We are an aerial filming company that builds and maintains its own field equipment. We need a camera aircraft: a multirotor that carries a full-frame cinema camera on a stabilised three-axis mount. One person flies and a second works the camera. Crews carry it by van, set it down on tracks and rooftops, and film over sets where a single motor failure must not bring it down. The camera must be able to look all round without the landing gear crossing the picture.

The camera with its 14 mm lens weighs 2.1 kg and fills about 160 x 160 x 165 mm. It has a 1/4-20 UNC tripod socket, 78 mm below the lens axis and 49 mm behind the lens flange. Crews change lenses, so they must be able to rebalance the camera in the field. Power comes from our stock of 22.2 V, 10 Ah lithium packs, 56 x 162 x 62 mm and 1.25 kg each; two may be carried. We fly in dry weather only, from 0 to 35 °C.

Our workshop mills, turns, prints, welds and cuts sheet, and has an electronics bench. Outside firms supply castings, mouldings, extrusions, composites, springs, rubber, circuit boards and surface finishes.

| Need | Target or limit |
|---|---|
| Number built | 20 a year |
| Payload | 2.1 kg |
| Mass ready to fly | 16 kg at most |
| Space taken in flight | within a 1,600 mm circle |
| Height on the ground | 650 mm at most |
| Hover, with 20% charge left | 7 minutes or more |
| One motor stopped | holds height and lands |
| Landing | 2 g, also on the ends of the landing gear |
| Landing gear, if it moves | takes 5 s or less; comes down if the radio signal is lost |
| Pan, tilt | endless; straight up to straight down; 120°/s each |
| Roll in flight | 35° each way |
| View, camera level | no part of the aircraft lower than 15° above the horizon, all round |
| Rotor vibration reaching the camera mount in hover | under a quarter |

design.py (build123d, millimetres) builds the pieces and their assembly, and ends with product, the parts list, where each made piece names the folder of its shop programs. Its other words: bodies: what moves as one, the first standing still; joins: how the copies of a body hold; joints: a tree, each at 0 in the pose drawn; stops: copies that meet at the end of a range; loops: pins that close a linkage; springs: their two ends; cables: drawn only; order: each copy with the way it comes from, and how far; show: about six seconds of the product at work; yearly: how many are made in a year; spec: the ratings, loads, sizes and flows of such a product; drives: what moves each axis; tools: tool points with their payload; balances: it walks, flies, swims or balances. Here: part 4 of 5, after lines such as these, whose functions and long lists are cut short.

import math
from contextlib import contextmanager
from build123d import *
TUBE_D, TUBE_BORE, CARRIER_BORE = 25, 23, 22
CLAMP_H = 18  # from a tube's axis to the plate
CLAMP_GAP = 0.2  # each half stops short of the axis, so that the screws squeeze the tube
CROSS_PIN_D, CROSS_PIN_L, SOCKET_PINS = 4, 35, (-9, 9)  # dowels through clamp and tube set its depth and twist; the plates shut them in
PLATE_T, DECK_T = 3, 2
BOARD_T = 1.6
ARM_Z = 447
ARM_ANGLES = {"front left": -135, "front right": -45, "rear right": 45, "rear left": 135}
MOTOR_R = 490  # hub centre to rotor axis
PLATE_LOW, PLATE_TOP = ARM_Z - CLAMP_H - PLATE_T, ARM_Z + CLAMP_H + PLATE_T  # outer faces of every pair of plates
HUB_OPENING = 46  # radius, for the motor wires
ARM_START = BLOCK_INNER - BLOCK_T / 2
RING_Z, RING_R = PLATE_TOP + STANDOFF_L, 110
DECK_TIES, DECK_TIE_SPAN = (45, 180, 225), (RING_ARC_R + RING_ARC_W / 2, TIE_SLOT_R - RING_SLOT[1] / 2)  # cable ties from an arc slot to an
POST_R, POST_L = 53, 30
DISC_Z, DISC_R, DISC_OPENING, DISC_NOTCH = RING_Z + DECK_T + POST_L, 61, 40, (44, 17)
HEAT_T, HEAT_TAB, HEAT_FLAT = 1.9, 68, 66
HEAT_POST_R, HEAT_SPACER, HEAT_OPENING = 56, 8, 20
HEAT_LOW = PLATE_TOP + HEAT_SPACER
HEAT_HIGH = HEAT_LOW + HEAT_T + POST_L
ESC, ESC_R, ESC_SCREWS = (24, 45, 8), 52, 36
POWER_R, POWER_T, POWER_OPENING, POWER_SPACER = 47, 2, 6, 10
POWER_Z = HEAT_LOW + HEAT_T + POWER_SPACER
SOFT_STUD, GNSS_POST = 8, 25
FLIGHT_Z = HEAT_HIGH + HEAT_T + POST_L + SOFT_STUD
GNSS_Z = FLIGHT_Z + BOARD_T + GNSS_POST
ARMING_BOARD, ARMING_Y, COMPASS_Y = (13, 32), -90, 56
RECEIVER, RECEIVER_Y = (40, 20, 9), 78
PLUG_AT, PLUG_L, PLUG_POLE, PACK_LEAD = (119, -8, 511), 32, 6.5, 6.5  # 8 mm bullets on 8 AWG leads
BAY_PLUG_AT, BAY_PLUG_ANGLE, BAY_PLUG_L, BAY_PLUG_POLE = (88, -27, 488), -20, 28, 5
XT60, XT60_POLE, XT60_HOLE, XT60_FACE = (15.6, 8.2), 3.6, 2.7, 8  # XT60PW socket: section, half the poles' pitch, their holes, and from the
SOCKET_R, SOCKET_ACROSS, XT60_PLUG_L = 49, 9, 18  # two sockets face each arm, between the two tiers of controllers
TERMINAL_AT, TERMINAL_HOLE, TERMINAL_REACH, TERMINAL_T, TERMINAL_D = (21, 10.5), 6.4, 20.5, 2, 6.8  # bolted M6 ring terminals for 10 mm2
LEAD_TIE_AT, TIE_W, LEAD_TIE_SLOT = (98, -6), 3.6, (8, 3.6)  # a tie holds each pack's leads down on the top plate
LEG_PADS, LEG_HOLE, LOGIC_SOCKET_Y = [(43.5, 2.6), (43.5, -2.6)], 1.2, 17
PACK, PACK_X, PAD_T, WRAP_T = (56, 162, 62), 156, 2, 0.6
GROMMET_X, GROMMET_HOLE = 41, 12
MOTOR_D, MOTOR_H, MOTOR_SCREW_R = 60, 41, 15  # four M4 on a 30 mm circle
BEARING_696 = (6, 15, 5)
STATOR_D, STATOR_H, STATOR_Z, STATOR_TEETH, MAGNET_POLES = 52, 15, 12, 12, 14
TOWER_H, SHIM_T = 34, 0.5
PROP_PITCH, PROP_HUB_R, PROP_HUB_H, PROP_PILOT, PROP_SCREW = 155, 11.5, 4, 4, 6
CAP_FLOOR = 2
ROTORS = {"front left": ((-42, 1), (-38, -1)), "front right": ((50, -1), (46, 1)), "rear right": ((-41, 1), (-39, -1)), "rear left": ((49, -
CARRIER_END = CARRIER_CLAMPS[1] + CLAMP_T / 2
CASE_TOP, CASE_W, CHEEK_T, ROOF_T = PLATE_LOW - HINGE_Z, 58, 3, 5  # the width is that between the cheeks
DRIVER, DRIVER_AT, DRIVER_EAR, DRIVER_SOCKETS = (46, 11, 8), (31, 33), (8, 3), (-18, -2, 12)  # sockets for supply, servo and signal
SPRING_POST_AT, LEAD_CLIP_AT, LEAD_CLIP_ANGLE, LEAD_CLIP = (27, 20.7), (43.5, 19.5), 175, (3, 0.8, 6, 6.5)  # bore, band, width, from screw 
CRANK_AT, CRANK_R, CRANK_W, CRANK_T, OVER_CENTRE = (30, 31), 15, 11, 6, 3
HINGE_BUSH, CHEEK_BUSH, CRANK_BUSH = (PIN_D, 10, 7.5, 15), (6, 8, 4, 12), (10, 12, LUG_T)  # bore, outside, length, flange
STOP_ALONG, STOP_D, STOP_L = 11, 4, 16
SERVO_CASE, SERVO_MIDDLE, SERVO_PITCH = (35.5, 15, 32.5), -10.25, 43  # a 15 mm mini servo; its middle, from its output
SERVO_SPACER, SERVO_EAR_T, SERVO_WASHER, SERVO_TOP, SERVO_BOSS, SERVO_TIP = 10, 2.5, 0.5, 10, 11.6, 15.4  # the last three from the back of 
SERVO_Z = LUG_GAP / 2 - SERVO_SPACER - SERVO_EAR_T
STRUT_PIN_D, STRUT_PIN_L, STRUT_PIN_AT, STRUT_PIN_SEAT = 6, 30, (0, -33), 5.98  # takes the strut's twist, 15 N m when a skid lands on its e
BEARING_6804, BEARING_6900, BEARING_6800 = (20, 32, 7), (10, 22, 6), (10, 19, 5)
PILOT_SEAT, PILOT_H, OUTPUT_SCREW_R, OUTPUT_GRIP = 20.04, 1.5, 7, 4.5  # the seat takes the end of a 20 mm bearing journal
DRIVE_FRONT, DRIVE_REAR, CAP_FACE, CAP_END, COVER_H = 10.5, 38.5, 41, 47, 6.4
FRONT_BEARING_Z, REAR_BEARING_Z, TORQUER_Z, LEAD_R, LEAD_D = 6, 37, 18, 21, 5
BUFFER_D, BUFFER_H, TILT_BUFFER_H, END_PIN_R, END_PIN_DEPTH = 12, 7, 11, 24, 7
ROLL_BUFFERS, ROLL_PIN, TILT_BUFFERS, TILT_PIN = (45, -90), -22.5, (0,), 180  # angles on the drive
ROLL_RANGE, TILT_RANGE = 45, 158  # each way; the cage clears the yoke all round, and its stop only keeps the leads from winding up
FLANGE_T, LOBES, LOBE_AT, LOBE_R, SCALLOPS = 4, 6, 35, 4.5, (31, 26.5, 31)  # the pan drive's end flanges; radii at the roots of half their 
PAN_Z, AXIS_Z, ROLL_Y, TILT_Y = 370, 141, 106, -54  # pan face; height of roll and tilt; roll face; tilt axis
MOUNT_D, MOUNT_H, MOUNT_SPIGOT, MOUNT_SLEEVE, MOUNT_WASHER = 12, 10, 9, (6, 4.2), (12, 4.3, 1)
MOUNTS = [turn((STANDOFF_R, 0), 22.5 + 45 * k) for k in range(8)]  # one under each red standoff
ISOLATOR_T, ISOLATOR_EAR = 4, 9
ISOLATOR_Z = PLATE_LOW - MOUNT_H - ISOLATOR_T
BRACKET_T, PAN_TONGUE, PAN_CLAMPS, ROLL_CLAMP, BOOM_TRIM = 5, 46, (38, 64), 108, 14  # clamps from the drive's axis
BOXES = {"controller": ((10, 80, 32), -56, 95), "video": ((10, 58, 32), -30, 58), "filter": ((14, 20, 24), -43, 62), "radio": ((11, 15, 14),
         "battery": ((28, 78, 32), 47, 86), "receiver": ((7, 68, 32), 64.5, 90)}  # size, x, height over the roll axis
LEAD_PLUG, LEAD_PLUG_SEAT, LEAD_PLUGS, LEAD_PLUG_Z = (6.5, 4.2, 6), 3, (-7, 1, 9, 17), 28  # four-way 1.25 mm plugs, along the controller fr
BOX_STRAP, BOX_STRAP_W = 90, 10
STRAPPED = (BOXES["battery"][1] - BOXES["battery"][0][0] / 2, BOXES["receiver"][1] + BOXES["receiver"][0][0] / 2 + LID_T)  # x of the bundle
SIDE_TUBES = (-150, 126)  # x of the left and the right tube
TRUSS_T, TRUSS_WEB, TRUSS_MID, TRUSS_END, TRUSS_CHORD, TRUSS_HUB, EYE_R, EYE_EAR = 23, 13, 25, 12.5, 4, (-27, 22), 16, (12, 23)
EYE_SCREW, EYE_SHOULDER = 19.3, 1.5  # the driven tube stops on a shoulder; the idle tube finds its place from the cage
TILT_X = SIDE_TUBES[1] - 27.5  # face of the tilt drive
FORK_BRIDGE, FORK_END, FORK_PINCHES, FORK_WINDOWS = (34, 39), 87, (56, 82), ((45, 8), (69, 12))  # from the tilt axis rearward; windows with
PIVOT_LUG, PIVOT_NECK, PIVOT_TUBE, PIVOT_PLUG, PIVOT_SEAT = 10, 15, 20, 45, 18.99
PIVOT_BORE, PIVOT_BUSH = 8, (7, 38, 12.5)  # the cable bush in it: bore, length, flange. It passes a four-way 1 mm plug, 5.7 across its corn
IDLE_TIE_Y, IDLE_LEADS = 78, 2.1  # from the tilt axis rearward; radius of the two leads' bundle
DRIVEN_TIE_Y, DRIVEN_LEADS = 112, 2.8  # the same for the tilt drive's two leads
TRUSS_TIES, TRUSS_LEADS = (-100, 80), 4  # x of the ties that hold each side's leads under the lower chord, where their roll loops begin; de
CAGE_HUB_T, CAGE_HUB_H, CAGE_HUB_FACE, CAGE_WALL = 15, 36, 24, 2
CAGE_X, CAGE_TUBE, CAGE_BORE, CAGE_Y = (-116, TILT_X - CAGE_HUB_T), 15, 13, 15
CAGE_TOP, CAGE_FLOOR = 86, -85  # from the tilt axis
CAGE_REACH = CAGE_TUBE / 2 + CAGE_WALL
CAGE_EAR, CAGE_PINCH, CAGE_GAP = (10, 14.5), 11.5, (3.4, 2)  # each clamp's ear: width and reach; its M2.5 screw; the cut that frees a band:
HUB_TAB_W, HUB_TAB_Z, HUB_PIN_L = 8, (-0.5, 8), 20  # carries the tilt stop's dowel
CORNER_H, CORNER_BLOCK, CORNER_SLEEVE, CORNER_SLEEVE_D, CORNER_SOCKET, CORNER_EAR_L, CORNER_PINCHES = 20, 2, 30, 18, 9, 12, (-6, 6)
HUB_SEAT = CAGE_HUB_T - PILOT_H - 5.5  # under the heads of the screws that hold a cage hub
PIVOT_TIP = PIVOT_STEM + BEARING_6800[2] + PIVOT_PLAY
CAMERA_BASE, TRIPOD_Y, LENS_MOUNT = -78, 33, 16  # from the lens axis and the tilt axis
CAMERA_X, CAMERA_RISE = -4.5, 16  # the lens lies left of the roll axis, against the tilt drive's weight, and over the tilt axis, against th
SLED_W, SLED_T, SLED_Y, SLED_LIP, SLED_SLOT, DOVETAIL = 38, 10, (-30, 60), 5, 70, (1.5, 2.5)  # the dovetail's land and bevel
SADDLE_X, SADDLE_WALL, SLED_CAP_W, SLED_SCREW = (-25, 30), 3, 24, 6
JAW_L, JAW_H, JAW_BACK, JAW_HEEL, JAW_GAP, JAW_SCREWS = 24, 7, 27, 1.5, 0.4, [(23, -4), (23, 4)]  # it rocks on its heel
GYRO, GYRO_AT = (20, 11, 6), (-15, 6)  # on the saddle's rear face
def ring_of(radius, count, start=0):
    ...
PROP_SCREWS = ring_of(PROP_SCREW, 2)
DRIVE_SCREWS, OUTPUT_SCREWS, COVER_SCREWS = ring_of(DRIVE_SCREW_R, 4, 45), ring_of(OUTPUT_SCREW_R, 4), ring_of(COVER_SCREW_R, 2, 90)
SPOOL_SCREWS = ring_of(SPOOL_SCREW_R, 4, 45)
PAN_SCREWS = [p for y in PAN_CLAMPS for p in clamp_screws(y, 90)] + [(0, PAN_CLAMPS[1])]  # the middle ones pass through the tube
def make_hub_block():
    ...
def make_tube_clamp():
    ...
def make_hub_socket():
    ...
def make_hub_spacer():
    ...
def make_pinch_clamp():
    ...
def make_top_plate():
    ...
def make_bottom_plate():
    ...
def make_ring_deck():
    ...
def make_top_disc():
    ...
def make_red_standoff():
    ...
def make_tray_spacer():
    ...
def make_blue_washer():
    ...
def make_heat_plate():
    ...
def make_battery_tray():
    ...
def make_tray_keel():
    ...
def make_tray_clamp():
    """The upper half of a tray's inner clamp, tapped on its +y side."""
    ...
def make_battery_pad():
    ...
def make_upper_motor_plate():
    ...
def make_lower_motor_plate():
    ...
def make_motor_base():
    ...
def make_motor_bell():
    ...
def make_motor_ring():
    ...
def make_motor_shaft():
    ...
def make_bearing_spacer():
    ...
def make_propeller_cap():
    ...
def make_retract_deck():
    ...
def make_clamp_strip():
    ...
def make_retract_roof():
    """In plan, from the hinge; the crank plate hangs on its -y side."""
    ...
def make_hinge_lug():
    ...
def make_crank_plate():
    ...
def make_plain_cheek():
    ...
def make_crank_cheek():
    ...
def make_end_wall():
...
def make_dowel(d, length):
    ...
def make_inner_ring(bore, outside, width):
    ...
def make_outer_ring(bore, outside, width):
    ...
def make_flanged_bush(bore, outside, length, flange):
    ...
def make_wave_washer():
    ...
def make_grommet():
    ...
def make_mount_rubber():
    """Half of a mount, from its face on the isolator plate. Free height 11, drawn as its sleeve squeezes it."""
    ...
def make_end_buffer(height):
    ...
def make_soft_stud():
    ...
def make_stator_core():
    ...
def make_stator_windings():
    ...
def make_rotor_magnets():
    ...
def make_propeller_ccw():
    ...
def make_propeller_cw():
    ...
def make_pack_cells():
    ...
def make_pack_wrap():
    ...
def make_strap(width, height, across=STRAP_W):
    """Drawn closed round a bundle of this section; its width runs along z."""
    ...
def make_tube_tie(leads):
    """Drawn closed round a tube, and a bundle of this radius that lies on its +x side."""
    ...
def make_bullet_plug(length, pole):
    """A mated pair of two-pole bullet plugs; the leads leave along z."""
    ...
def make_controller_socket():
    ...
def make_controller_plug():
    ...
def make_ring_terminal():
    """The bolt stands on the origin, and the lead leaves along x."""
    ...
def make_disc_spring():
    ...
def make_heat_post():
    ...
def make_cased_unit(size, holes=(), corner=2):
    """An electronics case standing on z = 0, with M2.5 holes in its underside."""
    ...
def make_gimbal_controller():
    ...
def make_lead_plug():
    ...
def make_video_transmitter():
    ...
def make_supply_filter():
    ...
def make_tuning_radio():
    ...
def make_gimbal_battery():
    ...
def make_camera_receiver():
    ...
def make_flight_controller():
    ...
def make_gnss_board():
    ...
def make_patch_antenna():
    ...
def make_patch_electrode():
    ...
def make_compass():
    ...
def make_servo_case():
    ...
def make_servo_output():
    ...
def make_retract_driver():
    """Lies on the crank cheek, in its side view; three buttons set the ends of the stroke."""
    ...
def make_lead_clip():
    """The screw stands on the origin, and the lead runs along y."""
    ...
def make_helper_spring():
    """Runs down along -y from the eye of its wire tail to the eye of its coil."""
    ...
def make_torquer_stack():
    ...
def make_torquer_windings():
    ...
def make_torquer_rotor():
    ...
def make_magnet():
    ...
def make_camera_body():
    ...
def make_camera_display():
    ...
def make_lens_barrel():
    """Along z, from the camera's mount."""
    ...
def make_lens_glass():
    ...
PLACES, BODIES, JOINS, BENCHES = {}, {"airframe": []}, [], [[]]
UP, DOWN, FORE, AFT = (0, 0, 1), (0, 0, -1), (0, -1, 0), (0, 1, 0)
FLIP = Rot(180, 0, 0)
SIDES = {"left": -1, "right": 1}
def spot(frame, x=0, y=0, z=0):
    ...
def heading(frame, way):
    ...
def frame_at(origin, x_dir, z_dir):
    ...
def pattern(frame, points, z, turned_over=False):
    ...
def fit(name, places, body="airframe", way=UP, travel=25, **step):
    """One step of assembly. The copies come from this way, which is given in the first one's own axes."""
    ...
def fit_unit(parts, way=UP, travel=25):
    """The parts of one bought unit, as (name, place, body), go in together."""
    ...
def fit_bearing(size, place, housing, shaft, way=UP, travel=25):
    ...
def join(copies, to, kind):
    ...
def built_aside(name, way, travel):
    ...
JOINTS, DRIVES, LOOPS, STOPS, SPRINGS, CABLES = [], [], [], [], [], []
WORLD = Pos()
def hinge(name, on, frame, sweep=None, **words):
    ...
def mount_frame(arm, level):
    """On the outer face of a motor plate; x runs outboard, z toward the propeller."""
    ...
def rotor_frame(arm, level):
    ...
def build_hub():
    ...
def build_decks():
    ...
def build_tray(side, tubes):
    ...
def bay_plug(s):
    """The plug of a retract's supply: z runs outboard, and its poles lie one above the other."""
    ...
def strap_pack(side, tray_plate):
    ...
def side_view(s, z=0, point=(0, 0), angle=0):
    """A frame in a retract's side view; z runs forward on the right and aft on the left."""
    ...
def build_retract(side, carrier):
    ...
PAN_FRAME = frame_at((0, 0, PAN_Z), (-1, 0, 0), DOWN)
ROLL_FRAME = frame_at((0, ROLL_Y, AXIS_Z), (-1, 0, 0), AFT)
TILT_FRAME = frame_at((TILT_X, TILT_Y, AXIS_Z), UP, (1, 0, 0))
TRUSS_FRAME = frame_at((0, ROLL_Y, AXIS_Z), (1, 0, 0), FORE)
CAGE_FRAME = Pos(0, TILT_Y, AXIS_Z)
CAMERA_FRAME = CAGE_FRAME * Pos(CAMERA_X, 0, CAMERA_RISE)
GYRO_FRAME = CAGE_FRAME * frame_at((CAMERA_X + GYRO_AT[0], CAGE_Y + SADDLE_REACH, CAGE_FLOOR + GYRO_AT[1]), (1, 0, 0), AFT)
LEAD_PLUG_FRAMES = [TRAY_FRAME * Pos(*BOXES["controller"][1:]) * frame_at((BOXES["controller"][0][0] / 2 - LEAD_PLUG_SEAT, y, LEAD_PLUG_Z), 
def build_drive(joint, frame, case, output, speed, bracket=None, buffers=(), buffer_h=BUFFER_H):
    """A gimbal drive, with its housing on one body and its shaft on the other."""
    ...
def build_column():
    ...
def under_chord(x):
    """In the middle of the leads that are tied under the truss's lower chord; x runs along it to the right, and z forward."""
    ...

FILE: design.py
def build_yoke():
    left, right = SIDE_TUBES
    with built_aside("truss", FORE, 15):
        truss = fit("Roll truss", TRUSS_FRAME, "roll")
        join(fit("Stop dowel", TRUSS_FRAME * Pos(*TRUSS_PIN_AT, END_PIN_DEPTH - STOP_L), "roll", DOWN, 10), truss, "press")
    fit("Cap screw M3x12", pattern(TRUSS_FRAME, OUTPUT_SCREWS, PILOT_H + OUTPUT_GRIP), "roll", travel=35)
    hubs = [frame_at((x, TILT_Y, AXIS_Z), UP, (out, 0, 0)) for x, out in zip(CAGE_X, (-1, 1))]
    with built_aside("idle side", FORE, 30):
        eye = fit("Pivot end", frame_at((left, TILT_Y, AXIS_Z), (1, 0, 0), AFT), "roll")
        idle_tube = fit("Idle side tube", frame_at((left, TILT_Y + PIVOT_TUBE, AXIS_Z), UP, AFT), "roll", UP, 50)
        join(idle_tube, eye, "glue")
        join(fit_bearing(6800, frame_at((left, TILT_Y, AXIS_Z), UP, (1, 0, 0)), "roll", "tilt", UP, 8)[:1], eye, "press")
        with built_aside("idle hub", (1, 0, 0), 15):
            fit("Cage hub", hubs[0], "tilt")
            pin = fit("Pivot pin", hubs[0] * Pos(0, 0, CAGE_HUB_T), "tilt", travel=10)
            fit("Cap screw M3x10", pattern(hubs[0], OUTPUT_SCREWS[::2], HUB_SEAT, True), "tilt", travel=30)
        join(fit("Pivot cable bush", hubs[0] * Pos(0, 0, CAGE_HUB_T + PIVOT_TIP), "tilt", travel=45), pin, "press")
    with built_aside("driven side", FORE, 30):
        build_drive("tilt", TILT_FRAME, "roll", "tilt", 150, buffers=TILT_BUFFERS, buffer_h=TILT_BUFFER_H)
        fork_frame = Pos(right, TILT_Y, AXIS_Z)
        fork = fit("Tilt fork", fork_frame, "roll", AFT, 30)
        fit("Cap screw M2.5x12", pattern(TILT_FRAME, DRIVE_SCREWS[2:], right + FORK_SIDES[1] - TILT_X), "roll", travel=15)
        fit("Button screw M2.5x10", pattern(TILT_FRAME, DRIVE_SCREWS[2:], right + FORK_SIDES[0] - TILT_X, True), "roll", travel=12)
        driven_tube = fit("Driven side tube", frame_at((right, TILT_Y + FORK_BRIDGE[1], AXIS_Z), UP, AFT), "roll", UP, 55)
        join(fork, driven_tube, "clamp")
        fit("Cap screw M3x12", [fork_frame * frame_at((EYE_EAR[0] / 2, y, EYE_SCREW), UP, (1, 0, 0)) for y in FORK_PINCHES], "roll", travel=15)
        with built_aside("driven hub", (-1, 0, 0), 15):
            hub = fit("Cage hub", hubs[1], "tilt")
            join(fit("Tilt dowel", hubs[1] * Pos(*HUB_PIN_AT, HUB_TAB_Z[0]), "tilt", travel=10), hub, "press")
        fit("Cap screw M3x12", pattern(hubs[1], OUTPUT_SCREWS[::2], HUB_SEAT, True), "tilt", travel=32)
    build_cage(hubs)
    for x, out, tube in ((left, -1, idle_tube), (right, 1, driven_tube)):  # tightened last, once the cage has brought both ends of the tilt axis into line
        fit("Cap screw M3x12", TRUSS_FRAME * frame_at((x + out * EYE_EAR[0] / 2, EYE_SCREW, TRUSS_T / 2), UP, (out, 0, 0)), "roll", travel=15)
        join(truss, tube, "clamp")
    join(fit("Tube tie", frame_at((left, TILT_Y + IDLE_TIE_Y, AXIS_Z), DOWN, AFT), "roll", in_place="tied"), idle_tube, "tie")
    join(fit("Driven tube tie", frame_at((right, TILT_Y + DRIVEN_TIE_Y, AXIS_Z), DOWN, AFT), "roll", in_place="tied"), driven_tube, "tie")
    join(fit("Truss tie", [under_chord(x) * Pos(0, TRUSS_CHORD / 2) * Rot(0, 90, 0) for x in TRUSS_TIES], "roll", in_place="tied"), truss, "tie")


def build_cage(hubs):
    floor, head = CAGE_FRAME * Pos(0, 0, CAGE_FLOOR), Pos(0, 0, CAGE_EAR[0] / 2)
    rails, uprights = [], []
    for name, y in (("front", -CAGE_Y), ("rear", CAGE_Y)):  # two U frames, with their sleeves' ears toward each other
        with built_aside(f"{name} cage frame", DOWN, CAGE_TOP + CAGE_HUB_H):
            rail = fit("Cross tube", floor * Pos(CAGE_X[0] + CORNER_SOCKET, y) * Rot(0, 90, 0), "tilt")
            for x, inward in zip(CAGE_X, (1, -1)):
                seat = floor * frame_at((x, y, 0), (inward, 0, 0), (0, 0, -inward * y))
                corner = fit("Cage corner", seat, "tilt", (-1, 0, 0))
                upright = fit("Upright tube", floor * Pos(x, y, -CORNER_H / 2), "tilt", UP, 30)
                for screws in (CORNER_SCREWS_AT[:2], CORNER_SCREWS_AT[2:]):
                    fit("Black screw M2.5x10", [seat * screw * head for screw in screws], "tilt", travel=12)
                join(rail + upright, corner, "clamp")
                uprights += upright
        rails += rail
    for k, hub in enumerate(hubs):
        fit("Black screw M2.5x10", [hub * screw * head for screw in HUB_SCREWS_AT], "tilt", travel=12)
        join(uprights[k::2], [f"Cage hub-{k + 1}"], "clamp")
    for upright, place in zip(uprights, PLACES["Upright tube"]):
        join(fit("Tube plug", place * Pos(0, 0, CAGE_TUBES["Upright tube"]), "tilt", travel=12), [upright], "press")
    floor *= Pos(CAMERA_X, 0)
    saddle = fit("Camera saddle", floor, "tilt")
    join(rails, saddle, "clamp")
    join(rails, fit("Camera plate cap", floor * FLIP, "tilt", travel=10), "clamp")
    fit("Cap screw M3x20", pattern(floor, [(-SLED_SCREW, 0), (SLED_SCREW, 0)], -SADDLE_REACH, True), "tilt")
    fit("Camera plate", floor * Pos(0, 0, SLED_Z), "tilt", FORE, 90)
    fit("Saddle jaw", floor * Pos(0, 0, SLED_Z), "tilt", travel=12)
    fit("Cap screw M3x18", pattern(floor, JAW_SCREWS, CLAMP_GAP, True), "tilt")
    join(fit("Camera gyro", GYRO_FRAME, "tilt", travel=10), saddle, "glue")


def build_gimbal():
    build_column()
    build_yoke()
    with built_aside("pan drive", UP, 15):
        build_drive("pan", PAN_FRAME, "pan", "airframe", 150, "Pan bracket")
        fit("Pan flange", PAN_FRAME * Pos(0, 0, DRIVE_FRONT - FLANGE_T), "pan", DOWN, 15)
        fit("Cap screw M2.5x10", pattern(PAN_FRAME, DRIVE_SCREWS, DRIVE_FRONT - FLANGE_T, True), "pan", travel=12)
    fit("Cap screw M3x40", pattern(PAN_FRAME, PAN_SCREWS, CAP_FACE + BRACKET_T + 2 * CLAMP_H), "pan", travel=42)
    fit("Pan spool", Pos(0, 0, PAN_Z))
    fit("Cap screw M3x12", pattern(WORLD, OUTPUT_SCREWS, PAN_Z + PILOT_H + OUTPUT_GRIP), travel=45)
    fit("Isolator plate", Pos(0, 0, ISOLATOR_Z))
    fit("Button screw M3x10", pattern(WORLD, SPOOL_SCREWS, ISOLATOR_Z + ISOLATOR_T), travel=12)
    fit("Mount rubber", pattern(WORLD, MOUNTS, ISOLATOR_Z + ISOLATOR_T), travel=5)
    fit("Mount rubber", pattern(WORLD, MOUNTS, ISOLATOR_Z, True), travel=5)
    fit("Mount sleeve", pattern(WORLD, MOUNTS, ISOLATOR_Z - MOUNT_H), travel=26)
    hinge("pan", "airframe", Pos(0, 0, PAN_Z))
    hinge("roll", "pan", ROLL_FRAME, [-ROLL_RANGE, ROLL_RANGE])  # in flight; the controller keeps within 20 degrees until the operator switches to the wider range, as with the legs down the cage nears the ground at 24
    hinge("tilt", "roll", TILT_FRAME, [-TILT_RANGE, TILT_RANGE])


def build_aircraft():
    tubes = build_hub()
    trays = {side: build_tray(side, tubes) for side in SIDES}
    for side in SIDES:
        build_retract(side, tubes[0])
    build_decks()
    with built_aside("gimbal", DOWN, 15):
        build_gimbal()
    fit("Mount washer", pattern(WORLD, MOUNTS, ISOLATOR_Z - MOUNT_H, True), travel=5)
    fit("Button screw M4x35", pattern(WORLD, MOUNTS, ISOLATOR_Z - MOUNT_H - MOUNT_WASHER[2], True), travel=38)
    for x, y in MOUNTS:
        fit("Lock nut M4", Pos(x, y, PLATE_LOW + PLATE_T), path=[[0, 0, 10], [round(0.4 * x, 1), round(0.4 * y, 1), 0]])
    lens = CAMERA_FRAME * Pos(0, -LENS_MOUNT) * Rot(90, 0, 0)
    fit_unit([("Camera body", CAMERA_FRAME, "tilt"), ("Camera display", CAMERA_FRAME, "tilt"), ("Lens barrel", lens, "tilt"), ("Lens glass", lens, "tilt")], FORE, 100)
    fit("Tripod screw", CAMERA_FRAME * Pos(0, TRIPOD_Y, CAMERA_BASE - SLED_LIP) * FLIP, "tilt", travel=12)
    for side in SIDES:
        strap_pack(side, trays[side])
    for arm, pair in ROTORS.items():
        for level, (angle, hand) in zip(("upper", "lower"), pair):
            rotor, face, under = f"{arm} {level} rotor", rotor_frame(arm, level) * Pos(0, 0, MOTOR_H), level == "lower"
            fit("Anticlockwise propeller" if hand > 0 else "Clockwise propeller", face * Pos(0, 0, PROP_HUB_H) * FLIP if under else face, rotor, DOWN if under else UP, 8)
            fit("Propeller cap", face * Pos(0, 0, PROP_HUB_H), rotor, travel=5)
            fit("Propeller screw, thread lock", pattern(face, PROP_SCREWS, PROP_HUB_H + CAP_FLOOR), rotor, travel=15)


build_aircraft()


# Cables: points on each one's way, with the way in which it runs there

OUT, IN, RED, BLACK_LEAD = (1, 0, 0), (-1, 0, 0), "#d8201a rubber", "black rubber"
CONTROLLER_LEAD, TORQUER_LEAD = 3.5, 3.5  # 14 AWG; three cores of 20 AWG


def way_of(frame, *rows, body="airframe", s=1):
    """s = -1 takes the same way on the left side."""
    return [[body, spot(frame, s * x, y, z), heading(frame, Vector(s * dx, dy, dz).normalized())] for (x, y, z), (dx, dy, dz) in rows]


def cable(d, finish, *stretches):
    CABLES.append({"d": d, "finish": finish, "through": [row for stretch in stretches for row in stretch]})


def lean_of(arm):
    """The side of an arm toward which its upper loops lean: that of the packs."""
    return -1 if arm in ("rear right", "front left") else 1


def wire_motor(arm, level):
    """Three phase wires: through the grommet, down the arm beside its cross pins, under the heat plate, and round to their controller."""
    hub, sign = Rot(0, 0, ARM_ANGLES[arm]), 1 if level == "upper" else -1
    side = sign * lean_of(arm)
    under, face = PLATE_TOP + HEAT_SPACER / 2, ESC_R + ESC[0] / 2
    for k in (-1, 0, 1):
        y, lane, drop = 3.2 * k, 3.2 * k - 4.9 * side, GROMMET_X + (-0.6 if k else 2.1)
        motor = way_of(mount_frame(arm, level), ((22, sign * y, STATOR_Z - 3), (1, 0, -0.5)), ((30, sign * y, 7), OUT), ((drop, sign * 1.6 * k, -3.5), DOWN), ((30, sign * y, -16), IN))
        flank, bore = -side * (5.8 - 1.6 * k * side), ARM_Z + (2.8 * sign if k else 0)
        rise = (under - bore) / 2
        tube = way_of(hub, ((MOTOR_R - 20, flank, bore), IN), ((ARM_START, flank, bore), IN), ((HUB_OPENING, flank, bore), IN), ((HUB_OPENING - rise, (flank + lane) / 2, bore + rise), UP),
                      ((HUB_OPENING, lane, under), OUT), ((80, lane, under), OUT))
        if level == "upper":
            top = HEAT_HIGH - ESC[2] / 2
            loop = [((103, lane + side * 12, (under + top) / 2), (0, side * 0.5, 1)), ((84, lane + side * 20, top), IN), ((face, y + side * 15, top), IN)]
        else:
            low = HEAT_LOW + HEAT_T + ESC[2] / 2
            loop = [((88, lane, under), OUT), ((102 - side * y, side * 7, (under + low) / 2), (0, side, 0.4)), ((88, side * 19 - y, low), IN), ((face, side * 15 - y, low), IN)]
        cable(3, BLACK_LEAD, motor, tube, way_of(hub, *loop))


def wire_controllers(arm):
    hub, face, board = Rot(0, 0, ARM_ANGLES[arm]), ESC_R - ESC[0] / 2, POWER_Z + POWER_T
    high, low, socket = HEAT_HIGH - ESC[2] / 2, HEAT_LOW + HEAT_T + ESC[2] / 2, FLIGHT_Z + BOARD_T + 3.5
    back, level = SOCKET_R + XT60_FACE + XT60_PLUG_L, board + XT60[1] / 2
    for height, side in ((high, lean_of(arm)), (low, -lean_of(arm))):  # each controller's supply loops across to the socket on the other side
        for pole, finish in ((1, RED), (-1, BLACK_LEAD)):
            start, end = -16 * side - 2 * pole, side * SOCKET_ACROSS + pole * XT60_POLE
            reach = math.hypot(end - start, level - height) / 2
            cable(CONTROLLER_LEAD, finish, way_of(hub, ((face + ESC[0], start, height), OUT), ((back + 1, start, height), OUT),
                                                  ((back + 1 + max(reach, 11), (start + end) / 2, (height + level) / 2), (0, end - start, level - height)), ((back + 1, end, level), IN), ((back, end, level), IN)))
    for y, end in ((1, [((15, 1, HEAT_HIGH), DOWN), ((22, 0, high - 1), OUT), ((face, 0, high - 1), OUT)]),
                   (-1, [((13, -1, HEAT_HIGH), (-0.5, 0, -1)), ((4, 0, board + 3), DOWN), ((4, 0, POWER_Z), DOWN), ((11, 0, low - 1), OUT), ((face, 0, low - 1), OUT)])):
        cable(1.2, "#e8e4da rubber", way_of(hub, ((24, y, socket), OUT), ((31, y, socket - 7), DOWN), ((31, y, RING_Z), DOWN), *end))


def wire_side(s):
    """One pack, and the supply and signal of one retract."""
    x, y, z = PLUG_AT
    top, rear, board = PLATE_TOP + PAD_T + PACK[2], PACK[1] / 2, POWER_Z + POWER_T
    inner = [((PACK_X - 19, rear, top - 12), (0, 1, 0.5)), ((PACK_X - 22, rear + 12, top + 7), (-0.2, 0, 1)), ((PACK_X - 28, rear - 8, top + 27), (-0.3, -1, 0)), ((x + 6, 44, top + 21), (-0.1, -1, -0.1))]
    across = [((PACK_X + 20, rear, top - 8), (0, 1, 0.3)), ((PACK_X - 2, rear + 23, top), IN), ((x + 1, rear - 6, top + 3), (-0.2, -1, 0.2)), ((x - 2, 46, top + 14), (0, -1, 0.4))]
    for pole, finish, loop in ((1, RED, inner if s > 0 else across), (-1, BLACK_LEAD, across if s > 0 else inner)):
        at, mouth, lane, level = y + pole * PLUG_POLE, z + PLUG_L / 2, pole * TERMINAL_AT[1], board + TERMINAL_D / 2
        cable(PACK_LEAD, finish, way_of(WORLD, *loop, (((x + loop[-1][0][0]) / 2, at + 23, mouth + 24 - 2 * pole), FORE), ((x, at, mouth), DOWN), s=s))
        tied, post = Vector(LEAD_TIE_AT[0], LEAD_TIE_AT[1] + pole * PACK_LEAD / 2, PLATE_TOP + PACK_LEAD / 2), Vector(HEAT_POST_R - 3, lane, level)
        step = post - tied
        cable(PACK_LEAD, finish, way_of(WORLD, ((x, at, z - PLUG_L / 2), DOWN), (tied, IN), (tied + step / 2, (0.36 * step.X, step.Y, step.Z)), (post, IN),
                                        ((TERMINAL_AT[0] + TERMINAL_REACH, lane, level), IN), s=s))
    unit, face = side_view(s), CASE_W / 2 + CHEEK_T + DRIVER[2] - 2
    (supply, servo, signal), mouth = (DRIVER_AT[0] + across for across in DRIVER_SOCKETS), DRIVER_AT[1] - DRIVER[1] / 2 + 4
    for pole, finish, pad in ((1, RED, LEG_PADS[0]), (-1, BLACK_LEAD, LEG_PADS[1])):
        plug, lift = bay_plug(s), 1.1 * pole
        cable(2, finish, way_of(WORLD, ((*pad, POWER_Z), (0.5, -0.5, -1)), ((52, -7.5, POWER_Z - 5 + lift), (1, -0.9, 0)), ((63, -16, POWER_Z - 3 + 2 * lift), (1, -0.6, 0.3 * pole)), s=s),
              way_of(plug, ((0, pole * BAY_PLUG_POLE, -BAY_PLUG_L / 2), UP)))
        before_the_tray = [((142, -47, 452 + lift), (1, -0.1, -0.2)), ((194, -50 + lift, 428), (1, 0, -1.5)), ((212, -48 + lift, 393), OUT)]
        under_the_pack = [((142, -34, 454 + lift), (1, 0.2, -0.2)), ((184, -30 + lift, 444), (1, 0, -1)), ((194 + lift, -16, 422), (0.1, 1, -0.4)), ((197 + lift, 26, 416), (0.3, 1, -0.3)), ((222, 40 + lift, 398), OUT)]
        cable(2, finish if s > 0 else BLACK_LEAD, way_of(plug, ((0, pole * BAY_PLUG_POLE, BAY_PLUG_L / 2), UP)),
              way_of(WORLD, ((119, -41, 466 + lift), (1, -0.3, -1.4)), *(before_the_tray if s > 0 else under_the_pack), s=s), way_of(unit, ((supply + lift, mouth, face), (0.3, 1, 0))))
    end, beside = CARRIER_END, -6.5 * s  # past the cross pins
    outside = [((end + 23, -28, 432), (0, -0.8, -1))] if s > 0 else [((end + 9, 18, 445), AFT), ((end + 13, 40, 431), (0.1, 0.4, -1))]
    cable(1.6, "#e06a5a rubber", way_of(Rot(0, 0, 90 - 45 * s), ((24, -4 * s, FLIGHT_Z + 5), OUT), ((31, -4 * s, FLIGHT_Z - 2), DOWN), ((31, -4 * s, RING_Z), DOWN)),
          way_of(WORLD, ((6, 3, HEAT_HIGH), DOWN), ((1, 0, board + 3), DOWN), ((1, 0, ARM_Z + 8), DOWN), ((10, 0, ARM_Z), OUT), ((50, beside, ARM_Z), OUT), ((end, beside, ARM_Z), OUT), *outside, s=s),
          way_of(unit, ((signal + 8, mouth - 7, face + 5), IN), ((signal - 2, mouth, face), (0, 1, -0.3))))
    clip, back = side_view(s, -CASE_W / 2, LEAD_CLIP_AT, LEAD_CLIP_ANGLE), SERVO_Z + SERVO_TOP - SERVO_CASE[2]
    for (a, b), finish in zip(ring_of(0.7, 3), ("#e0a020 rubber", RED, "#3a2418 rubber")):  # pulse, plus and minus: through the clip, round the lugs and out to the driver
        eye = (LEAD_CLIP[3] - a, LEAD_CLIP[0] / 2 + LEAD_CLIP[1] + b)
        cable(1.2, finish, way_of(unit, ((CRANK_AT[0] + SERVO_MIDDLE + SERVO_CASE[0] / 2, CRANK_AT[1] + a, back + 6 + b), OUT), ((42 + a, 28, back + 1 + b), (0, -0.8, -1))),
              way_of(clip, ((eye[0], -4, eye[1]), AFT), ((eye[0], 4, eye[1]), AFT)),
              way_of(unit, ((27, 12 - a, -26 + b), IN), ((9, 24 - a, -27 + b), (-0.7, 1, 0)), ((-4, 35 - a, -26 + b), (-1, 0.1, 0.3)), ((-17 - a, 33 + b, -12), UP), ((-17 - a, 33 + b, 18), UP),
                     ((-8, 38 + b, face - 1 + a), (1, 0, 0.6)), ((4 + a, 28, face + 5 + b), (0.8, -1, 0)),
                     ((17, 18 + a, face + 4 + b), OUT), ((servo - a, mouth, face + b), (0.2, 1, 0))))


def wire_stack():
    socket, deck = FLIGHT_Z + BOARD_T + 3.5, RING_Z + DECK_T
    rear_left, front_left = Rot(0, 0, 135), Rot(0, 0, -135)
    cable(2, BLACK_LEAD, way_of(WORLD, ((0, LOGIC_SOCKET_Y, POWER_Z + POWER_T + 4), UP), ((0, LOGIC_SOCKET_Y, HEAT_HIGH + 2), UP)),
          way_of(Rot(0, 0, 45), ((32, 4, RING_Z - 2), UP), ((32, 4, socket - 8), UP), ((24, 4, socket), IN)))
    cable(1.6, BLACK_LEAD, way_of(WORLD, ((8, RECEIVER_Y - RECEIVER[1] / 2, deck + 4), FORE)), way_of(Rot(0, 0, 45), ((31, 12, socket), (-1, -0.4, 0)), ((24, 10, socket), IN)))
    cable(1.6, "#b8c4d8 rubber", way_of(WORLD, ((0, ARMING_Y + ARMING_BOARD[1] / 2 - 1, deck + BOARD_T + 1.5), AFT), ((-7, -60, deck + 7), (-0.3, 1, 0.2))), way_of(front_left, ((24, 10, socket), IN)))
    for y in (5.2, 6.8):  # supply pair and data pair
        cable(1.6, BLACK_LEAD, way_of(Rot(0, 0, -45), ((24, y, GNSS_Z - 3), OUT), ((33, y, GNSS_Z - 12), DOWN), ((24, y, socket), IN)))
    cable(1.2, BLACK_LEAD, way_of(WORLD, ((-6, COMPASS_Y - 2.5, DISC_Z + 4), FORE), ((-6, 47, DISC_Z + 4), FORE), ((-6, 41, DISC_Z - 2), DOWN)), way_of(rear_left, ((24, -10, socket), IN)))

def wire_gimbal():
    """Points are measured from the roll drive's face."""
    origin = Pos(0, ROLL_Y, AXIS_Z)

    def pan(*rows):
        return way_of(origin, *rows, body="pan")

    def roll(*rows):
        return way_of(origin, *rows, body="roll")

    def ends(box):
        size, x, height = BOXES[box]
        return x, height - size[1] / 2, height + size[1] / 2

    def plugged(k, across=0):
        return way_of(LEAD_PLUG_FRAMES[k], ((across, 0, LEAD_PLUG[2]), UP), body="pan")

    def tied(station, up, forward):
        return way_of(under_chord(station), *[((step, up, forward), OUT) for step in (-5, 5)], body="roll")

    x, foot, head = ends("controller")
    (left, right), tilt = SIDE_TUBES, TILT_Y - ROLL_Y
    for d, radius, depth, k in ((TORQUER_LEAD, LEAD_R, TORQUER_Z + 18, 0), (2, 0, CAP_END + BOARD_T, 1)):  # motor and encoder of each drive
        bend = COVER_H + 4 + CAP_END if k else CAP_FACE + BRACKET_T + 2
        cable(d, BLACK_LEAD, plugged(3) + pan(((x + 18, 11, head - 6), UP)) if k else pan(((x, 11, head), UP)), pan(((x + 4 + 14 * k, -14, head + 25 + 3 * k), (0.1, -1, 0.2))),
              way_of(WORLD, ((-radius - 10 - 8 * k, 13 - 4 * k, PAN_Z - bend - 16 + 5 * k), (0.5 + k, -1, 0)), ((-radius, 0, PAN_Z - bend), UP), ((-radius, 0, PAN_Z - depth), UP), body="pan"))
        cable(d, BLACK_LEAD, pan(((x, 34 - 4 * k, foot), DOWN), ((x + 8, 47, 42 - 4 * k), (1, 1, -0.2)), ((-30 + 6 * k, bend + 15, 28), (0.6, 0.5, -1)), ((-radius - 3, bend + 14, 5), (0.2, -0.6, -1)),
                                 ((-radius, bend, 0), FORE), ((-radius, depth, 0), FORE)))
        cable(d, BLACK_LEAD, pan(((x, 25 - 4 * k, foot), DOWN), ((x + 12, 38, 45 - 3 * k), (1, 1, -0.2)), ((-29 - 3 * k, 50, 28 - 3 * k), (0.1, 0.2, -1)), ((-34 - 3 * k, 49, -8), (-0.2, -0.4, -1))),  # hangs free round the roll drive, with slack for the roll
              roll(((-40, 10 + 3 * k, -34), (0.8, 0, -1)), ((0, 5 + 3 * k, -46), OUT)), tied(TRUSS_TIES[1], 0, 1 - 3 * k),
              roll(*[((right - 1 + 2.8 * k, tilt + DRIVEN_TIE_Y + step, -TUBE_D / 2 - DRIVEN_LEADS), FORE) for step in (4, -4)],
                   ((right + 8 + 3 * k, -90, -20), (0.2, -1, 0)), ((right + 25 + 3 * k, -122, -14), (0.3, -1, 0.5)), ((TILT_X + bend + 11 - 3 * k, tilt + 11, radius - 6), (0, -1, 0.9)),
                   ((TILT_X + bend - 3, tilt, radius), IN), ((TILT_X + depth, tilt, radius), IN)))
    gyro = way_of(GYRO_FRAME, ((-GYRO[0] / 2, 0, GYRO[2] / 2), IN), body="tilt") + way_of(CAMERA_FRAME, ((-84, 24, CAMERA_BASE - 5), (-1, -0.2, 0.3)), ((-97, 10, -60), (0, -0.4, 1)), body="tilt")
    video = way_of(CAMERA_FRAME, ((-93, 24, -52), (-0.5, -1, 1)), body="tilt")
    under, sender, choke, radio = -TUBE_D / 2 - IDLE_LEADS, ends("video"), ends("filter"), ends("radio")
    to_controller = [((-64, 30, -16), (-0.5, -0.4, 1)), ((-70, 12, 24), (0.15, -0.1, 1)), ((x - 7, 10, foot - 10), (0.6, 0, 1)), ((x - 3, 10, foot), UP)]
    to_sender = [((-46, 42, -26), (0.2, 0, 1)), ((-35, 33, 6), (0.2, 0, 1)), ((sender[0] - 1, 35, sender[1]), UP)]
    for start, y, finish, end in ((gyro, -1, "#8c3c40 rubber", to_controller), (video, 1, BLACK_LEAD, to_sender)):  # both pass the hollow pivot
        cable(2, finish, start, way_of(CAGE_FRAME, ((CAGE_X[0] + CAGE_REACH + 4, y, -10), UP), ((CAGE_X[0] + CAGE_REACH - 4, y, 0), IN), ((left - 4, y, 0), IN), body="tilt"),
              roll(((left - 17 + y, tilt + 14, -3 + y), (0, 1, -0.3)), ((left - 12 + y, tilt + 42, -12 - y), (0.35, 1, -0.25)), ((left + y, tilt + IDLE_TIE_Y - 8, under), AFT), ((left + y, tilt + IDLE_TIE_Y + 8, under), AFT)),
              tied(TRUSS_TIES[0], y, 0), roll(((-56, 2, -28 + y), (1, 0.7, -0.4))),
              pan(((-36, 24 + 2 * y, -40), AFT), *end))  # a free loop from the truss's tie, with slack for the roll
    battery, receiver = ends("battery"), ends("receiver")
    for k, finish in enumerate((RED, BLACK_LEAD)):
        cable(2.5, finish, pan(((battery[0] + 3 * k, 30, battery[2]), UP), ((28, 46, 138 + 3 * k), (-1, 0.4, 0)), ((-38, 46, 148 + 3 * k), (-1, -0.4, 0)), ((x + 1.5 - 3 * k, 32, head), DOWN)))
    cable(1.6, BLACK_LEAD, plugged(2), pan(((x + 17, 20, 118), (0, 0.6, 1)), ((-28, 40, 136), (1, 0.6, 0)), ((28, 46, 133), OUT), ((58, 39, 134), (1, -0.7, 0)), ((receiver[0], 30, receiver[2]), DOWN)))
    for k, finish in enumerate((RED, "#e06a20 rubber")):  # supply of the transmitter, through the filter
        cable(1.6, finish, plugged(1, 1 - 2 * k), pan(((choke[0] + 5 - 2 * k, 6, 89 - k), (0.2, 0, -1)), ((choke[0] + 2 - 2 * k, 19, choke[2]), (0, 0.5, -1))))
        cable(1.6, finish, pan(((choke[0] - 2 * k, 27 + 3 * k, choke[2]), UP), ((sender[0] - BOXES["video"][0][0] / 2, 27 + 3 * k, choke[2] + 9), OUT)))
    cable(1.2, "#e0b060 rubber", plugged(0), pan(((x + 13, 8, 83), (0, -0.3, -1)), ((x + 8, 8, 68), DOWN), ((radio[0] - 3, 10, radio[2]), DOWN)))


for arm_name in ARM_ANGLES:
    wire_motor(arm_name, "upper")
    wire_motor(arm_name, "lower")
    wire_controllers(arm_name)
for side_sign in SIDES.values():
    wire_side(side_sign)
wire_stack()
wire_gimbal()


def copies_of(name, piece):
    return [place * piece for place in PLACES[name]]


if __name__ == "__main__":
    assembly = Compound(children=[
        *copies_of("Top plate", make_top_plate()),  # Top plate
        *copies_of("Bottom plate", make_bottom_plate()),  # Bottom plate
        *copies_of("Hub block", make_hub_block()),  # Hub block
        *copies_of("Tube clamp", make_tube_clamp()),  # Tube clamp
        *copies_of("Hub socket", make_hub_socket()),  # Hub socket
        *copies_of("Hub spacer", make_hub_spacer()),  # Hub spacer
        *copies_of("Pinch clamp", make_pinch_clamp()),  # Pinch clamp
        *copies_of("Ring deck", make_ring_deck()),  # Ring deck
        *copies_of("Top disc", make_top_disc()),  # Top disc
        *copies_of("Red standoff", make_red_standoff()),  # Red standoff
        *copies_of("Blue washer", make_blue_washer()),  # Blue washer
        *copies_of("Heat plate", make_heat_plate()),  # Heat plate
        *copies_of("Battery tray", make_battery_tray()),  # Battery tray
        *copies_of("Tray keel", make_tray_keel()),  # Tray keel
        *copies_of("Tray clamp", make_tray_clamp()),  # Tray clamp
        *copies_of("Tray spacer", make_tray_spacer()),  # Tray spacer
        *copies_of("Battery pad", make_battery_pad()),  # Battery pad
        *copies_of("Upper motor plate", make_upper_motor_plate()),  # Upper motor plate
        *copies_of("Lower motor plate", make_lower_motor_plate()),  # Lower motor plate
        *copies_of("Motor base", make_motor_base()),  # Motor base
        *copies_of("Motor bell", make_motor_bell()),  # Motor bell
        *copies_of("Motor ring", make_motor_ring()),  # Motor ring
        *copies_of("Motor shaft", make_motor_shaft()),  # Motor shaft
        *copies_of("Bearing spacer", make_bearing_spacer()),  # Bearing spacer
        *copies_of("Propeller cap", make_propeller_cap()),  # Propeller cap
        *copies_of("Retract deck", make_retract_deck()),  # Retract deck
        *copies_of("Clamp strip", make_clamp_strip()),  # Clamp strip
        *copies_of("Retract roof", make_retract_roof()),  # Retract roof
        *copies_of("Crank plate", make_crank_plate()),  # Crank plate
        *copies_of("Hinge lug", make_hinge_lug()),  # Hinge lug
        *copies_of("Plain cheek", make_plain_cheek()),  # Plain cheek
        *copies_of("Crank cheek", make_crank_cheek()),  # Crank cheek
        *copies_of("End wall", make_end_wall()),  # End wall
        *copies_of("Crank", make_crank()),  # Crank
        *copies_of("Link", make_link()),  # Link
        *copies_of("Leg holder", make_leg_holder()),  # Leg holder
        *copies_of("Strut collar", make_strut_collar()),  # Strut collar
        *copies_of("Skid tee", make_skid_tee()),  # Skid tee
        *copies_of("Skid", make_skid()),  # Skid
        *copies_of("Hinge pin", make_hinge_pin()),  # Hinge pin
        *copies_of("Leg pin", make_leg_pin()),  # Leg pin
        *copies_of("Crank pin", make_crank_pin()),  # Crank pin
        *copies_of("Spring post", make_spring_post()),  # Spring post
        *copies_of("Drive housing", make_drive_housing()),  # Drive housing
        *copies_of("Drive cap", make_drive_cap()),  # Drive cap
        *copies_of("Drive shaft", make_drive_shaft()),  # Drive shaft
        *copies_of("Encoder cover", make_encoder_cover()),  # Encoder cover
        *copies_of("Isolator plate", make_isolator_plate()),  # Isolator plate
        *copies_of("Pan spool", make_pan_spool()),  # Pan spool
        *copies_of("Pan flange", make_pan_flange()),  # Pan flange
        *copies_of("Pan bracket", make_pan_bracket()),  # Pan bracket
        *copies_of("Roll bracket", make_roll_bracket()),  # Roll bracket
        *copies_of("Column clamp", make_column_clamp()),  # Column clamp
        *copies_of("Column elbow", make_column_elbow()),  # Column elbow
        *copies_of("Gimbal tray", make_gimbal_tray()),  # Gimbal tray
        *copies_of("Roll truss", make_roll_truss()),  # Roll truss
        *copies_of("Tilt fork", make_tilt_fork()),  # Tilt fork
        *copies_of("Pivot end", make_pivot_end()),  # Pivot end
        *copies_of("Pivot pin", make_pivot_pin()),  # Pivot pin
        *copies_of("Cage hub", make_cage_hub()),  # Cage hub
        *copies_of("Cage corner", make_cage_corner()),  # Cage corner
        *copies_of("Camera plate", make_camera_plate()),  # Camera plate
        *copies_of("Camera saddle", make_camera_saddle()),  # Camera saddle
        *copies_of("Saddle jaw", make_saddle_jaw()),  # Saddle jaw
        *copies_of("Camera plate cap", make_camera_plate_cap()),  # Camera plate cap
        *copies_of("Power board", make_power_board()),  # Power board
        *copies_of("Encoder board", make_encoder_board()),  # Encoder board
        *copies_of("Arming board", make_arming_board()),  # Arming board
        *copies_of("Arm tube", make_arm_tube()),  # Arm tube
        *copies_of("Carrier tube", make_carrier_tube()),  # Carrier tube
        *copies_of("Strut tube", make_strut_tube()),  # Strut tube
        *copies_of("Boom tube", make_boom_tube()),  # Boom tube
        *copies_of("Column tube", make_column_tube()),  # Column tube
        *copies_of("Idle side tube", make_sleeve(TUBE_D, TUBE_BORE, TUBES["Idle side tube"])),  # Idle side tube
        *copies_of("Driven side tube", make_sleeve(TUBE_D, TUBE_BORE, TUBES["Driven side tube"])),  # Driven side tube
        *copies_of("Upright tube", make_sleeve(CAGE_TUBE, CAGE_BORE, CAGE_TUBES["Upright tube"])),  # Upright tube
        *copies_of("Cross tube", make_sleeve(CAGE_TUBE, CAGE_BORE, CAGE_TUBES["Cross tube"])),  # Cross tube
        *copies_of("Anticlockwise propeller", make_propeller_ccw()),  # Anticlockwise propeller
        *copies_of("Clockwise propeller", make_propeller_cw()),  # Clockwise propeller
        *copies_of("Stator core", make_stator_core()),  # Stator core
        *copies_of("Stator windings", make_stator_windings()),  # Stator windings
        *copies_of("Rotor magnets", make_rotor_magnets()),  # Rotor magnets
        *copies_of("Torquer stack", make_torquer_stack()),  # Torquer stack
        *copies_of("Torquer windings", make_torquer_windings()),  # Torquer windings
        *copies_of("Torquer rotor", make_torquer_rotor()),  # Torquer rotor
        *copies_of("Encoder magnet", make_magnet()),  # Encoder magnet
        *copies_of("Servo case", make_servo_case()),  # Servo case
        *copies_of("Servo output", make_servo_output()),  # Servo output
        *copies_of("Helper spring", make_helper_spring()),  # Helper spring
        *copies_of("Pack wrap", make_pack_wrap()),  # Pack wrap
        *copies_of("Pack cells", make_pack_cells()),  # Pack cells
        *copies_of("Pack strap", make_strap(PACK[0], PACK[2] + PAD_T + PLATE_T)),  # Pack strap
        *copies_of("Power plug", make_bullet_plug(PLUG_L, PLUG_POLE)),  # Power plug
        *copies_of("Retract plug", make_bullet_plug(BAY_PLUG_L, BAY_PLUG_POLE)),  # Retract plug
        *copies_of("Controller socket", make_controller_socket()),  # Controller socket
        *copies_of("Controller plug", make_controller_plug()),  # Controller plug
        *copies_of("Ring terminal", make_ring_terminal()),  # Ring terminal
        *copies_of("Disc spring", make_disc_spring()),  # Disc spring
        *copies_of("Lead tie", make_strap(2 * PACK_LEAD, PACK_LEAD + PLATE_T, TIE_W)),  # Lead tie
        *copies_of("Deck tie", make_strap(DECK_TIE_SPAN[1] - DECK_TIE_SPAN[0], DECK_T, TIE_W)),  # Deck tie
        *copies_of("Tube tie", make_tube_tie(IDLE_LEADS)),  # Tube tie
        *copies_of("Driven tube tie", make_tube_tie(DRIVEN_LEADS)),  # Driven tube tie
        *copies_of("Truss tie", make_strap(TRUSS_WEB, TRUSS_CHORD + TRUSS_LEADS, TIE_W)),  # Truss tie
        *copies_of("Tube plug", make_tube_plug()),  # Tube plug
        *copies_of("Speed controller", make_cased_unit(ESC, [(0, -ESC_SCREWS / 2), (0, ESC_SCREWS / 2)])),  # Speed controller
        *copies_of("Flight controller", make_flight_controller()),  # Flight controller
        *copies_of("Satellite receiver", make_gnss_board()),  # Satellite receiver
        *copies_of("Patch antenna", make_patch_antenna()),  # Patch antenna
        *copies_of("Patch electrode", make_patch_electrode()),  # Patch electrode
        *copies_of("Compass", make_compass()),  # Compass
        *copies_of("Pilot receiver", make_cased_unit(RECEIVER)),  # Pilot receiver
        *copies_of("Retract driver", make_retract_driver()),  # Retract driver
        *copies_of("Lead clip", make_lead_clip()),  # Lead clip
        *copies_of("Gimbal controller", make_gimbal_controller()),  # Gimbal controller
        *copies_of("Lead plug", make_lead_plug()),  # Lead plug
        *copies_of("Video transmitter", make_video_transmitter()),  # Video transmitter
        *copies_of("Supply filter", make_supply_filter()),  # Supply filter
        *copies_of("Tuning radio", make_tuning_radio()),  # Tuning radio
        *copies_of("Gimbal battery", make_gimbal_battery()),  # Gimbal battery
        *copies_of("Gimbal strap", make_strap(STRAPPED[1] - STRAPPED[0], BOXES["battery"][0][2] + DECK_T, BOX_STRAP_W)),  # Gimbal strap
        *copies_of("Camera receiver", make_camera_receiver()),  # Camera receiver
        *copies_of("Camera gyro", make_cased_unit(GYRO)),  # Camera gyro
        *copies_of("Camera body", make_camera_body()),  # Camera body
        *copies_of("Camera display", make_camera_display()),  # Camera display
        *copies_of("Lens barrel", make_lens_barrel()),  # Lens barrel
        *copies_of("Lens glass", make_lens_glass()),  # Lens glass
        *copies_of("Tripod screw", make_cap_screw(6.35, 9.5)),  # Tripod screw
        *copies_of("Mount rubber", make_mount_rubber()),  # Mount rubber
        *copies_of("Mount sleeve", make_sleeve(*MOUNT_SLEEVE, 2 * MOUNT_H + ISOLATOR_T)),  # Mount sleeve
        *copies_of("Mount washer", make_sleeve(*MOUNT_WASHER)),  # Mount washer
        *copies_of("Roll buffer", make_end_buffer(BUFFER_H)),  # Roll buffer
        *copies_of("Tilt buffer", make_end_buffer(TILT_BUFFER_H)),  # Tilt buffer
        *copies_of("Soft stud", make_soft_stud()),  # Soft stud
        *copies_of("Grommet", make_grommet()),  # Grommet
        *copies_of("Hinge bush", make_flanged_bush(*HINGE_BUSH)),  # Hinge bush
        *copies_of("Crank bush", make_sleeve(CRANK_BUSH[1], CRANK_BUSH[0], CRANK_BUSH[2])),  # Crank bush
        *copies_of("Cheek bush", make_flanged_bush(*CHEEK_BUSH)),  # Cheek bush
        *copies_of("Wave washer", make_wave_washer()),  # Wave washer
        *copies_of("Shim", make_sleeve(12, 6, SHIM_T)),  # Shim
        *copies_of("E-clip 6", make_e_clip(6, 12)),  # E-clip 6
        *copies_of("E-clip 5", make_e_clip(5, 11)),  # E-clip 5
        *copies_of("Stop dowel", make_dowel(STOP_D, STOP_L)),  # Stop dowel
        *copies_of("Tilt dowel", make_dowel(STOP_D, HUB_PIN_L)),  # Tilt dowel
        *copies_of("Cross pin", make_dowel(CROSS_PIN_D, CROSS_PIN_L)),  # Cross pin
        *copies_of("Strut dowel", make_dowel(STRUT_PIN_D, STRUT_PIN_L)),  # Strut dowel
        *copies_of("Washer M3", make_sleeve(7, 3.2, SERVO_WASHER)),  # Washer M3
        *copies_of("Motor screw, thread lock", make_button_screw(4, 10)),  # Motor screw, thread lock
        *copies_of("Propeller screw, thread lock", make_button_screw(3, 12)),  # Propeller screw, thread lock
        *copies_of("Countersunk screw M3x10", make_countersunk_screw()),  # Countersunk screw M3x10
        *copies_of("Cable bush", make_flanged_bush(4.2, LEAD_D, 5, 7)),  # Cable bush
        *copies_of("Long cable bush", make_flanged_bush(4.2, LEAD_D, 10, 7)),  # Long cable bush
        *copies_of("Pivot cable bush", make_flanged_bush(PIVOT_BUSH[0], PIVOT_BORE, *PIVOT_BUSH[1:])),  # Pivot cable bush
        *copies_of("Press nut", make_press_nut()),  # Press nut
        *copies_of("Lock nut M3", make_lock_nut(3)),  # Lock nut M3
        *copies_of("Lock nut M4", make_lock_nut(4)),  # Lock nut M4
        *copies_of("Lock nut M6", make_lock_nut(6)),  # Lock nut M6
        *copies_of("Black screw M3x6", make_cap_screw(3, 6)),  # Black screw M3x6
        *copies_of("Black screw M2x6", make_cap_screw(2, 6)),  # Black screw M2x6
        *copies_of("Black screw M2.5x10", make_cap_screw(2.5, 10)),  # Black screw M2.5x10
        *copies_of("Black screw M3x12", make_cap_screw(3, 12)),  # Black screw M3x12
        *copies_of("Black button screw M2.5x8", make_button_screw(2.5, 8)),  # Black button screw M2.5x8
        *copies_of("Black button screw M3x6", make_button_screw(3, 6)),  # Black button screw M3x6
        *copies_of("Black countersunk screw M3x10", make_countersunk_screw()),  # Black countersunk screw M3x10
        *copies_of("Stack post", make_sleeve(6, 3, POST_L)),  # Stack post
        *copies_of("Heat post", make_heat_post()),  # Heat post
        *copies_of("Threaded spacer 8", make_sleeve(6, 3, HEAT_SPACER)),  # Threaded spacer 8
        *copies_of("Plain spacer 10", make_sleeve(6, 3.2, SERVO_SPACER)),  # Plain spacer 10
        *copies_of("Threaded spacer 10", make_sleeve(6, 3, POWER_SPACER)),  # Threaded spacer 10
        *copies_of("Threaded spacer 25", make_sleeve(6, 3, GNSS_POST)),  # Threaded spacer 25
        *copies_of("Threaded spacer 30", make_sleeve(6, 3, POST_L)),  # Threaded spacer 30
        *copies_of("Bearing 696 outer ring", make_outer_ring(*BEARING_696)),  # Bearing 696 outer ring
        *copies_of("Bearing 696 inner ring", make_inner_ring(*BEARING_696)),  # Bearing 696 inner ring
        *copies_of("Bearing 6800 outer ring", make_outer_ring(*BEARING_6800)),  # Bearing 6800 outer ring
        *copies_of("Bearing 6800 inner ring", make_inner_ring(*BEARING_6800)),  # Bearing 6800 inner ring
        *copies_of("Bearing 6804 outer ring", make_outer_ring(*BEARING_6804)),  # Bearing 6804 outer ring
        *copies_of("Bearing 6804 inner ring", make_inner_ring(*BEARING_6804)),  # Bearing 6804 inner ring
        *copies_of("Bearing 6900 outer ring", make_outer_ring(*BEARING_6900)),  # Bearing 6900 outer ring
        *copies_of("Bearing 6900 inner ring", make_inner_ring(*BEARING_6900)),  # Bearing 6900 inner ring
        *copies_of("Button screw M2.5x6", make_button_screw(2.5, 6)),  # Button screw M2.5x6
        *copies_of("Button screw M2.5x10", make_button_screw(2.5, 10)),  # Button screw M2.5x10
        *copies_of("Button screw M3x6", make_button_screw(3, 6)),  # Button screw M3x6
        *copies_of("Button screw M3x8", make_button_screw(3, 8)),  # Button screw M3x8
        *copies_of("Button screw M3x10", make_button_screw(3, 10)),  # Button screw M3x10
        *copies_of("Button screw M3x12", make_button_screw(3, 12)),  # Button screw M3x12
        *copies_of("Button screw M4x35", make_button_screw(4, 35)),  # Button screw M4x35
        *copies_of("Button screw M6x16", make_button_screw(6, 16)),  # Button screw M6x16
        *copies_of("Cap screw M2x12", make_cap_screw(2, 12)),  # Cap screw M2x12
        *copies_of("Cap screw M2.5x8", make_cap_screw(2.5, 8)),  # Cap screw M2.5x8
        *copies_of("Cap screw M2.5x10", make_cap_screw(2.5, 10)),  # Cap screw M2.5x10
        *copies_of("Cap screw M2.5x12", make_cap_screw(2.5, 12)),  # Cap screw M2.5x12
        *copies_of("Cap screw M3x10", make_cap_screw(3, 10)),  # Cap screw M3x10
        *copies_of("Cap screw M3x12", make_cap_screw(3, 12)),  # Cap screw M3x12
        *copies_of("Cap screw M3x16", make_cap_screw(3, 16)),  # Cap screw M3x16
        *copies_of("Cap screw M3x18", make_cap_screw(3, 18)),  # Cap screw M3x18
        *copies_of("Cap screw M3x20", make_cap_screw(3, 20)),  # Cap screw M3x20
        *copies_of("Cap screw M3x25", make_cap_screw(3, 25)),  # Cap screw M3x25
        *copies_of("Cap screw M3x30", make_cap_screw(3, 30)),  # Cap screw M3x30
        *copies_of("Cap screw M3x35", make_cap_screw(3, 35)),  # Cap screw M3x35
        *copies_of("Cap screw M3x40", make_cap_screw(3, 40)),  # Cap screw M3x40
        *copies_of("Cap screw M3x45", make_cap_screw(3, 45)),  # Cap screw M3x45
        *copies_of("Cap screw M3x50", make_cap_screw(3, 50)),  # Cap screw M3x50
    ])


def made(material, finish, *names):
    return {name: {"folder": name.lower().replace(" ", "_"), "material": material, "finish": finish} for name in names}


def bought(title, finish, material, grams=None, **words):
    return {"bought": title, "finish": finish, "material": material, **({"grams": grams} if grams else {}), **words}


def thread(d, start, end, male=False):
    return {"male": male, "d": d, "pitch": {2: 0.4, 2.5: 0.45, 3: 0.5, 4: 0.7, 6.35: 1.27}[d], "from": list(start), "to": list(end)}


def holes(d, points, start, end):
    return [thread(d, (x, y, start), (x, y, end)) for x, y in points]


def spacer(length, grams, finish="aluminium"):
    return bought(f"aluminium round spacer M3 x {length}, threaded, outside 6", finish, "aluminium", grams, threads=holes(3, [(0, 0)], 0, length))


def carbon_tube(outside, bore, length, words=""):
    return bought(f"carbon fibre tube {outside} x {bore}, cut to {length:.0f}{words}", CARBON, "carbon fibre", round(1.55e-3 * math.pi / 4 * (outside**2 - bore**2) * length, 1))


ALUMINIUM, LAMINATE = "aluminium 6061-T6", "phenolic laminate"
WHITE, BLACK, CARBON, ANODISED = "#ecebdc plastic", "black plastic", "#2b2c2e plastic", "#1c1d1f anodised aluminium"
TORQUER, SERVO = "frameless torque motor 50 x 14, bore 26, 0.42 N m", "brushless mini servo 40 g, 35.5 x 15 x 32.5, aluminium case, steel gears, 180 deg, 8.4 V, 2.4 N m"
STATOR, PACK_NAME = "wound stator 52 x 15, 12 slots, 420 rpm/V, 1000 W", "lithium polymer pack 6S 22.2 V 10 Ah 25C with balance lead"
BUSH_STRIP = "mild steel strip with sintered bronze and PTFE lining"
GNSS, CAMERA, TIE = "satellite receiver board 5 V with 25 mm patch antenna", "full-frame cinema camera with 14 mm lens", "cable tie 3.6 x 140, nylon, 180 N"

PIECES = {
    **made(LAMINATE, WHITE, "Top plate", "Bottom plate", "Ring deck", "Top disc", "Battery tray", "Tray keel", "Upper motor plate", "Lower motor plate", "Retract deck", "Clamp strip", "Isolator plate"),
    **made(LAMINATE, BLACK, "Gimbal tray"),
    **made("PA6", BLACK, "Hub block", "Tube clamp", "Hub socket", "Hub spacer"),
    **made("acetal (POM)", BLACK, "Encoder cover"),
    **made("foam", "black rubber", "Battery pad"),
    **made(ALUMINIUM, "#d3221c anodised aluminium", "Red standoff"),
    **made("aluminium 5052-H32", "#c01820 anodised aluminium", "Heat plate"),
    **made(ALUMINIUM, "#1690c8 anodised aluminium", "Blue washer"),
    **made(ALUMINIUM, "aluminium", "Motor base", "Motor bell", "Bearing spacer", "Propeller cap", "Skid"),
    **made(ALUMINIUM, ANODISED, "Tray spacer", "Tray clamp", "Retract roof", "Crank plate", "Hinge lug", "Plain cheek", "Crank cheek", "End wall", "Leg holder", "Strut collar", "Skid tee"),
    **made(ALUMINIUM, ANODISED, "Drive housing", "Drive cap", "Drive shaft", "Pan spool", "Pan flange", "Column clamp", "Camera saddle", "Saddle jaw",
           "Pan bracket", "Roll bracket", "Pinch clamp", "Column elbow", "Roll truss", "Tilt fork", "Pivot end", "Pivot pin", "Cage hub", "Cage corner", "Camera plate", "Camera plate cap"),
    **made("aluminium 7075-T6", ANODISED, "Crank"),
    **made("phosphor bronze", "#26231f blackened bronze", "Link"),
    **made("stainless steel 303", "blackened steel", "Leg pin"),
    **made("free-cutting steel 11SMnPb30", "#151517 paint", "Motor ring"),
    **made("stainless steel 420", "stainless steel", "Motor shaft"),
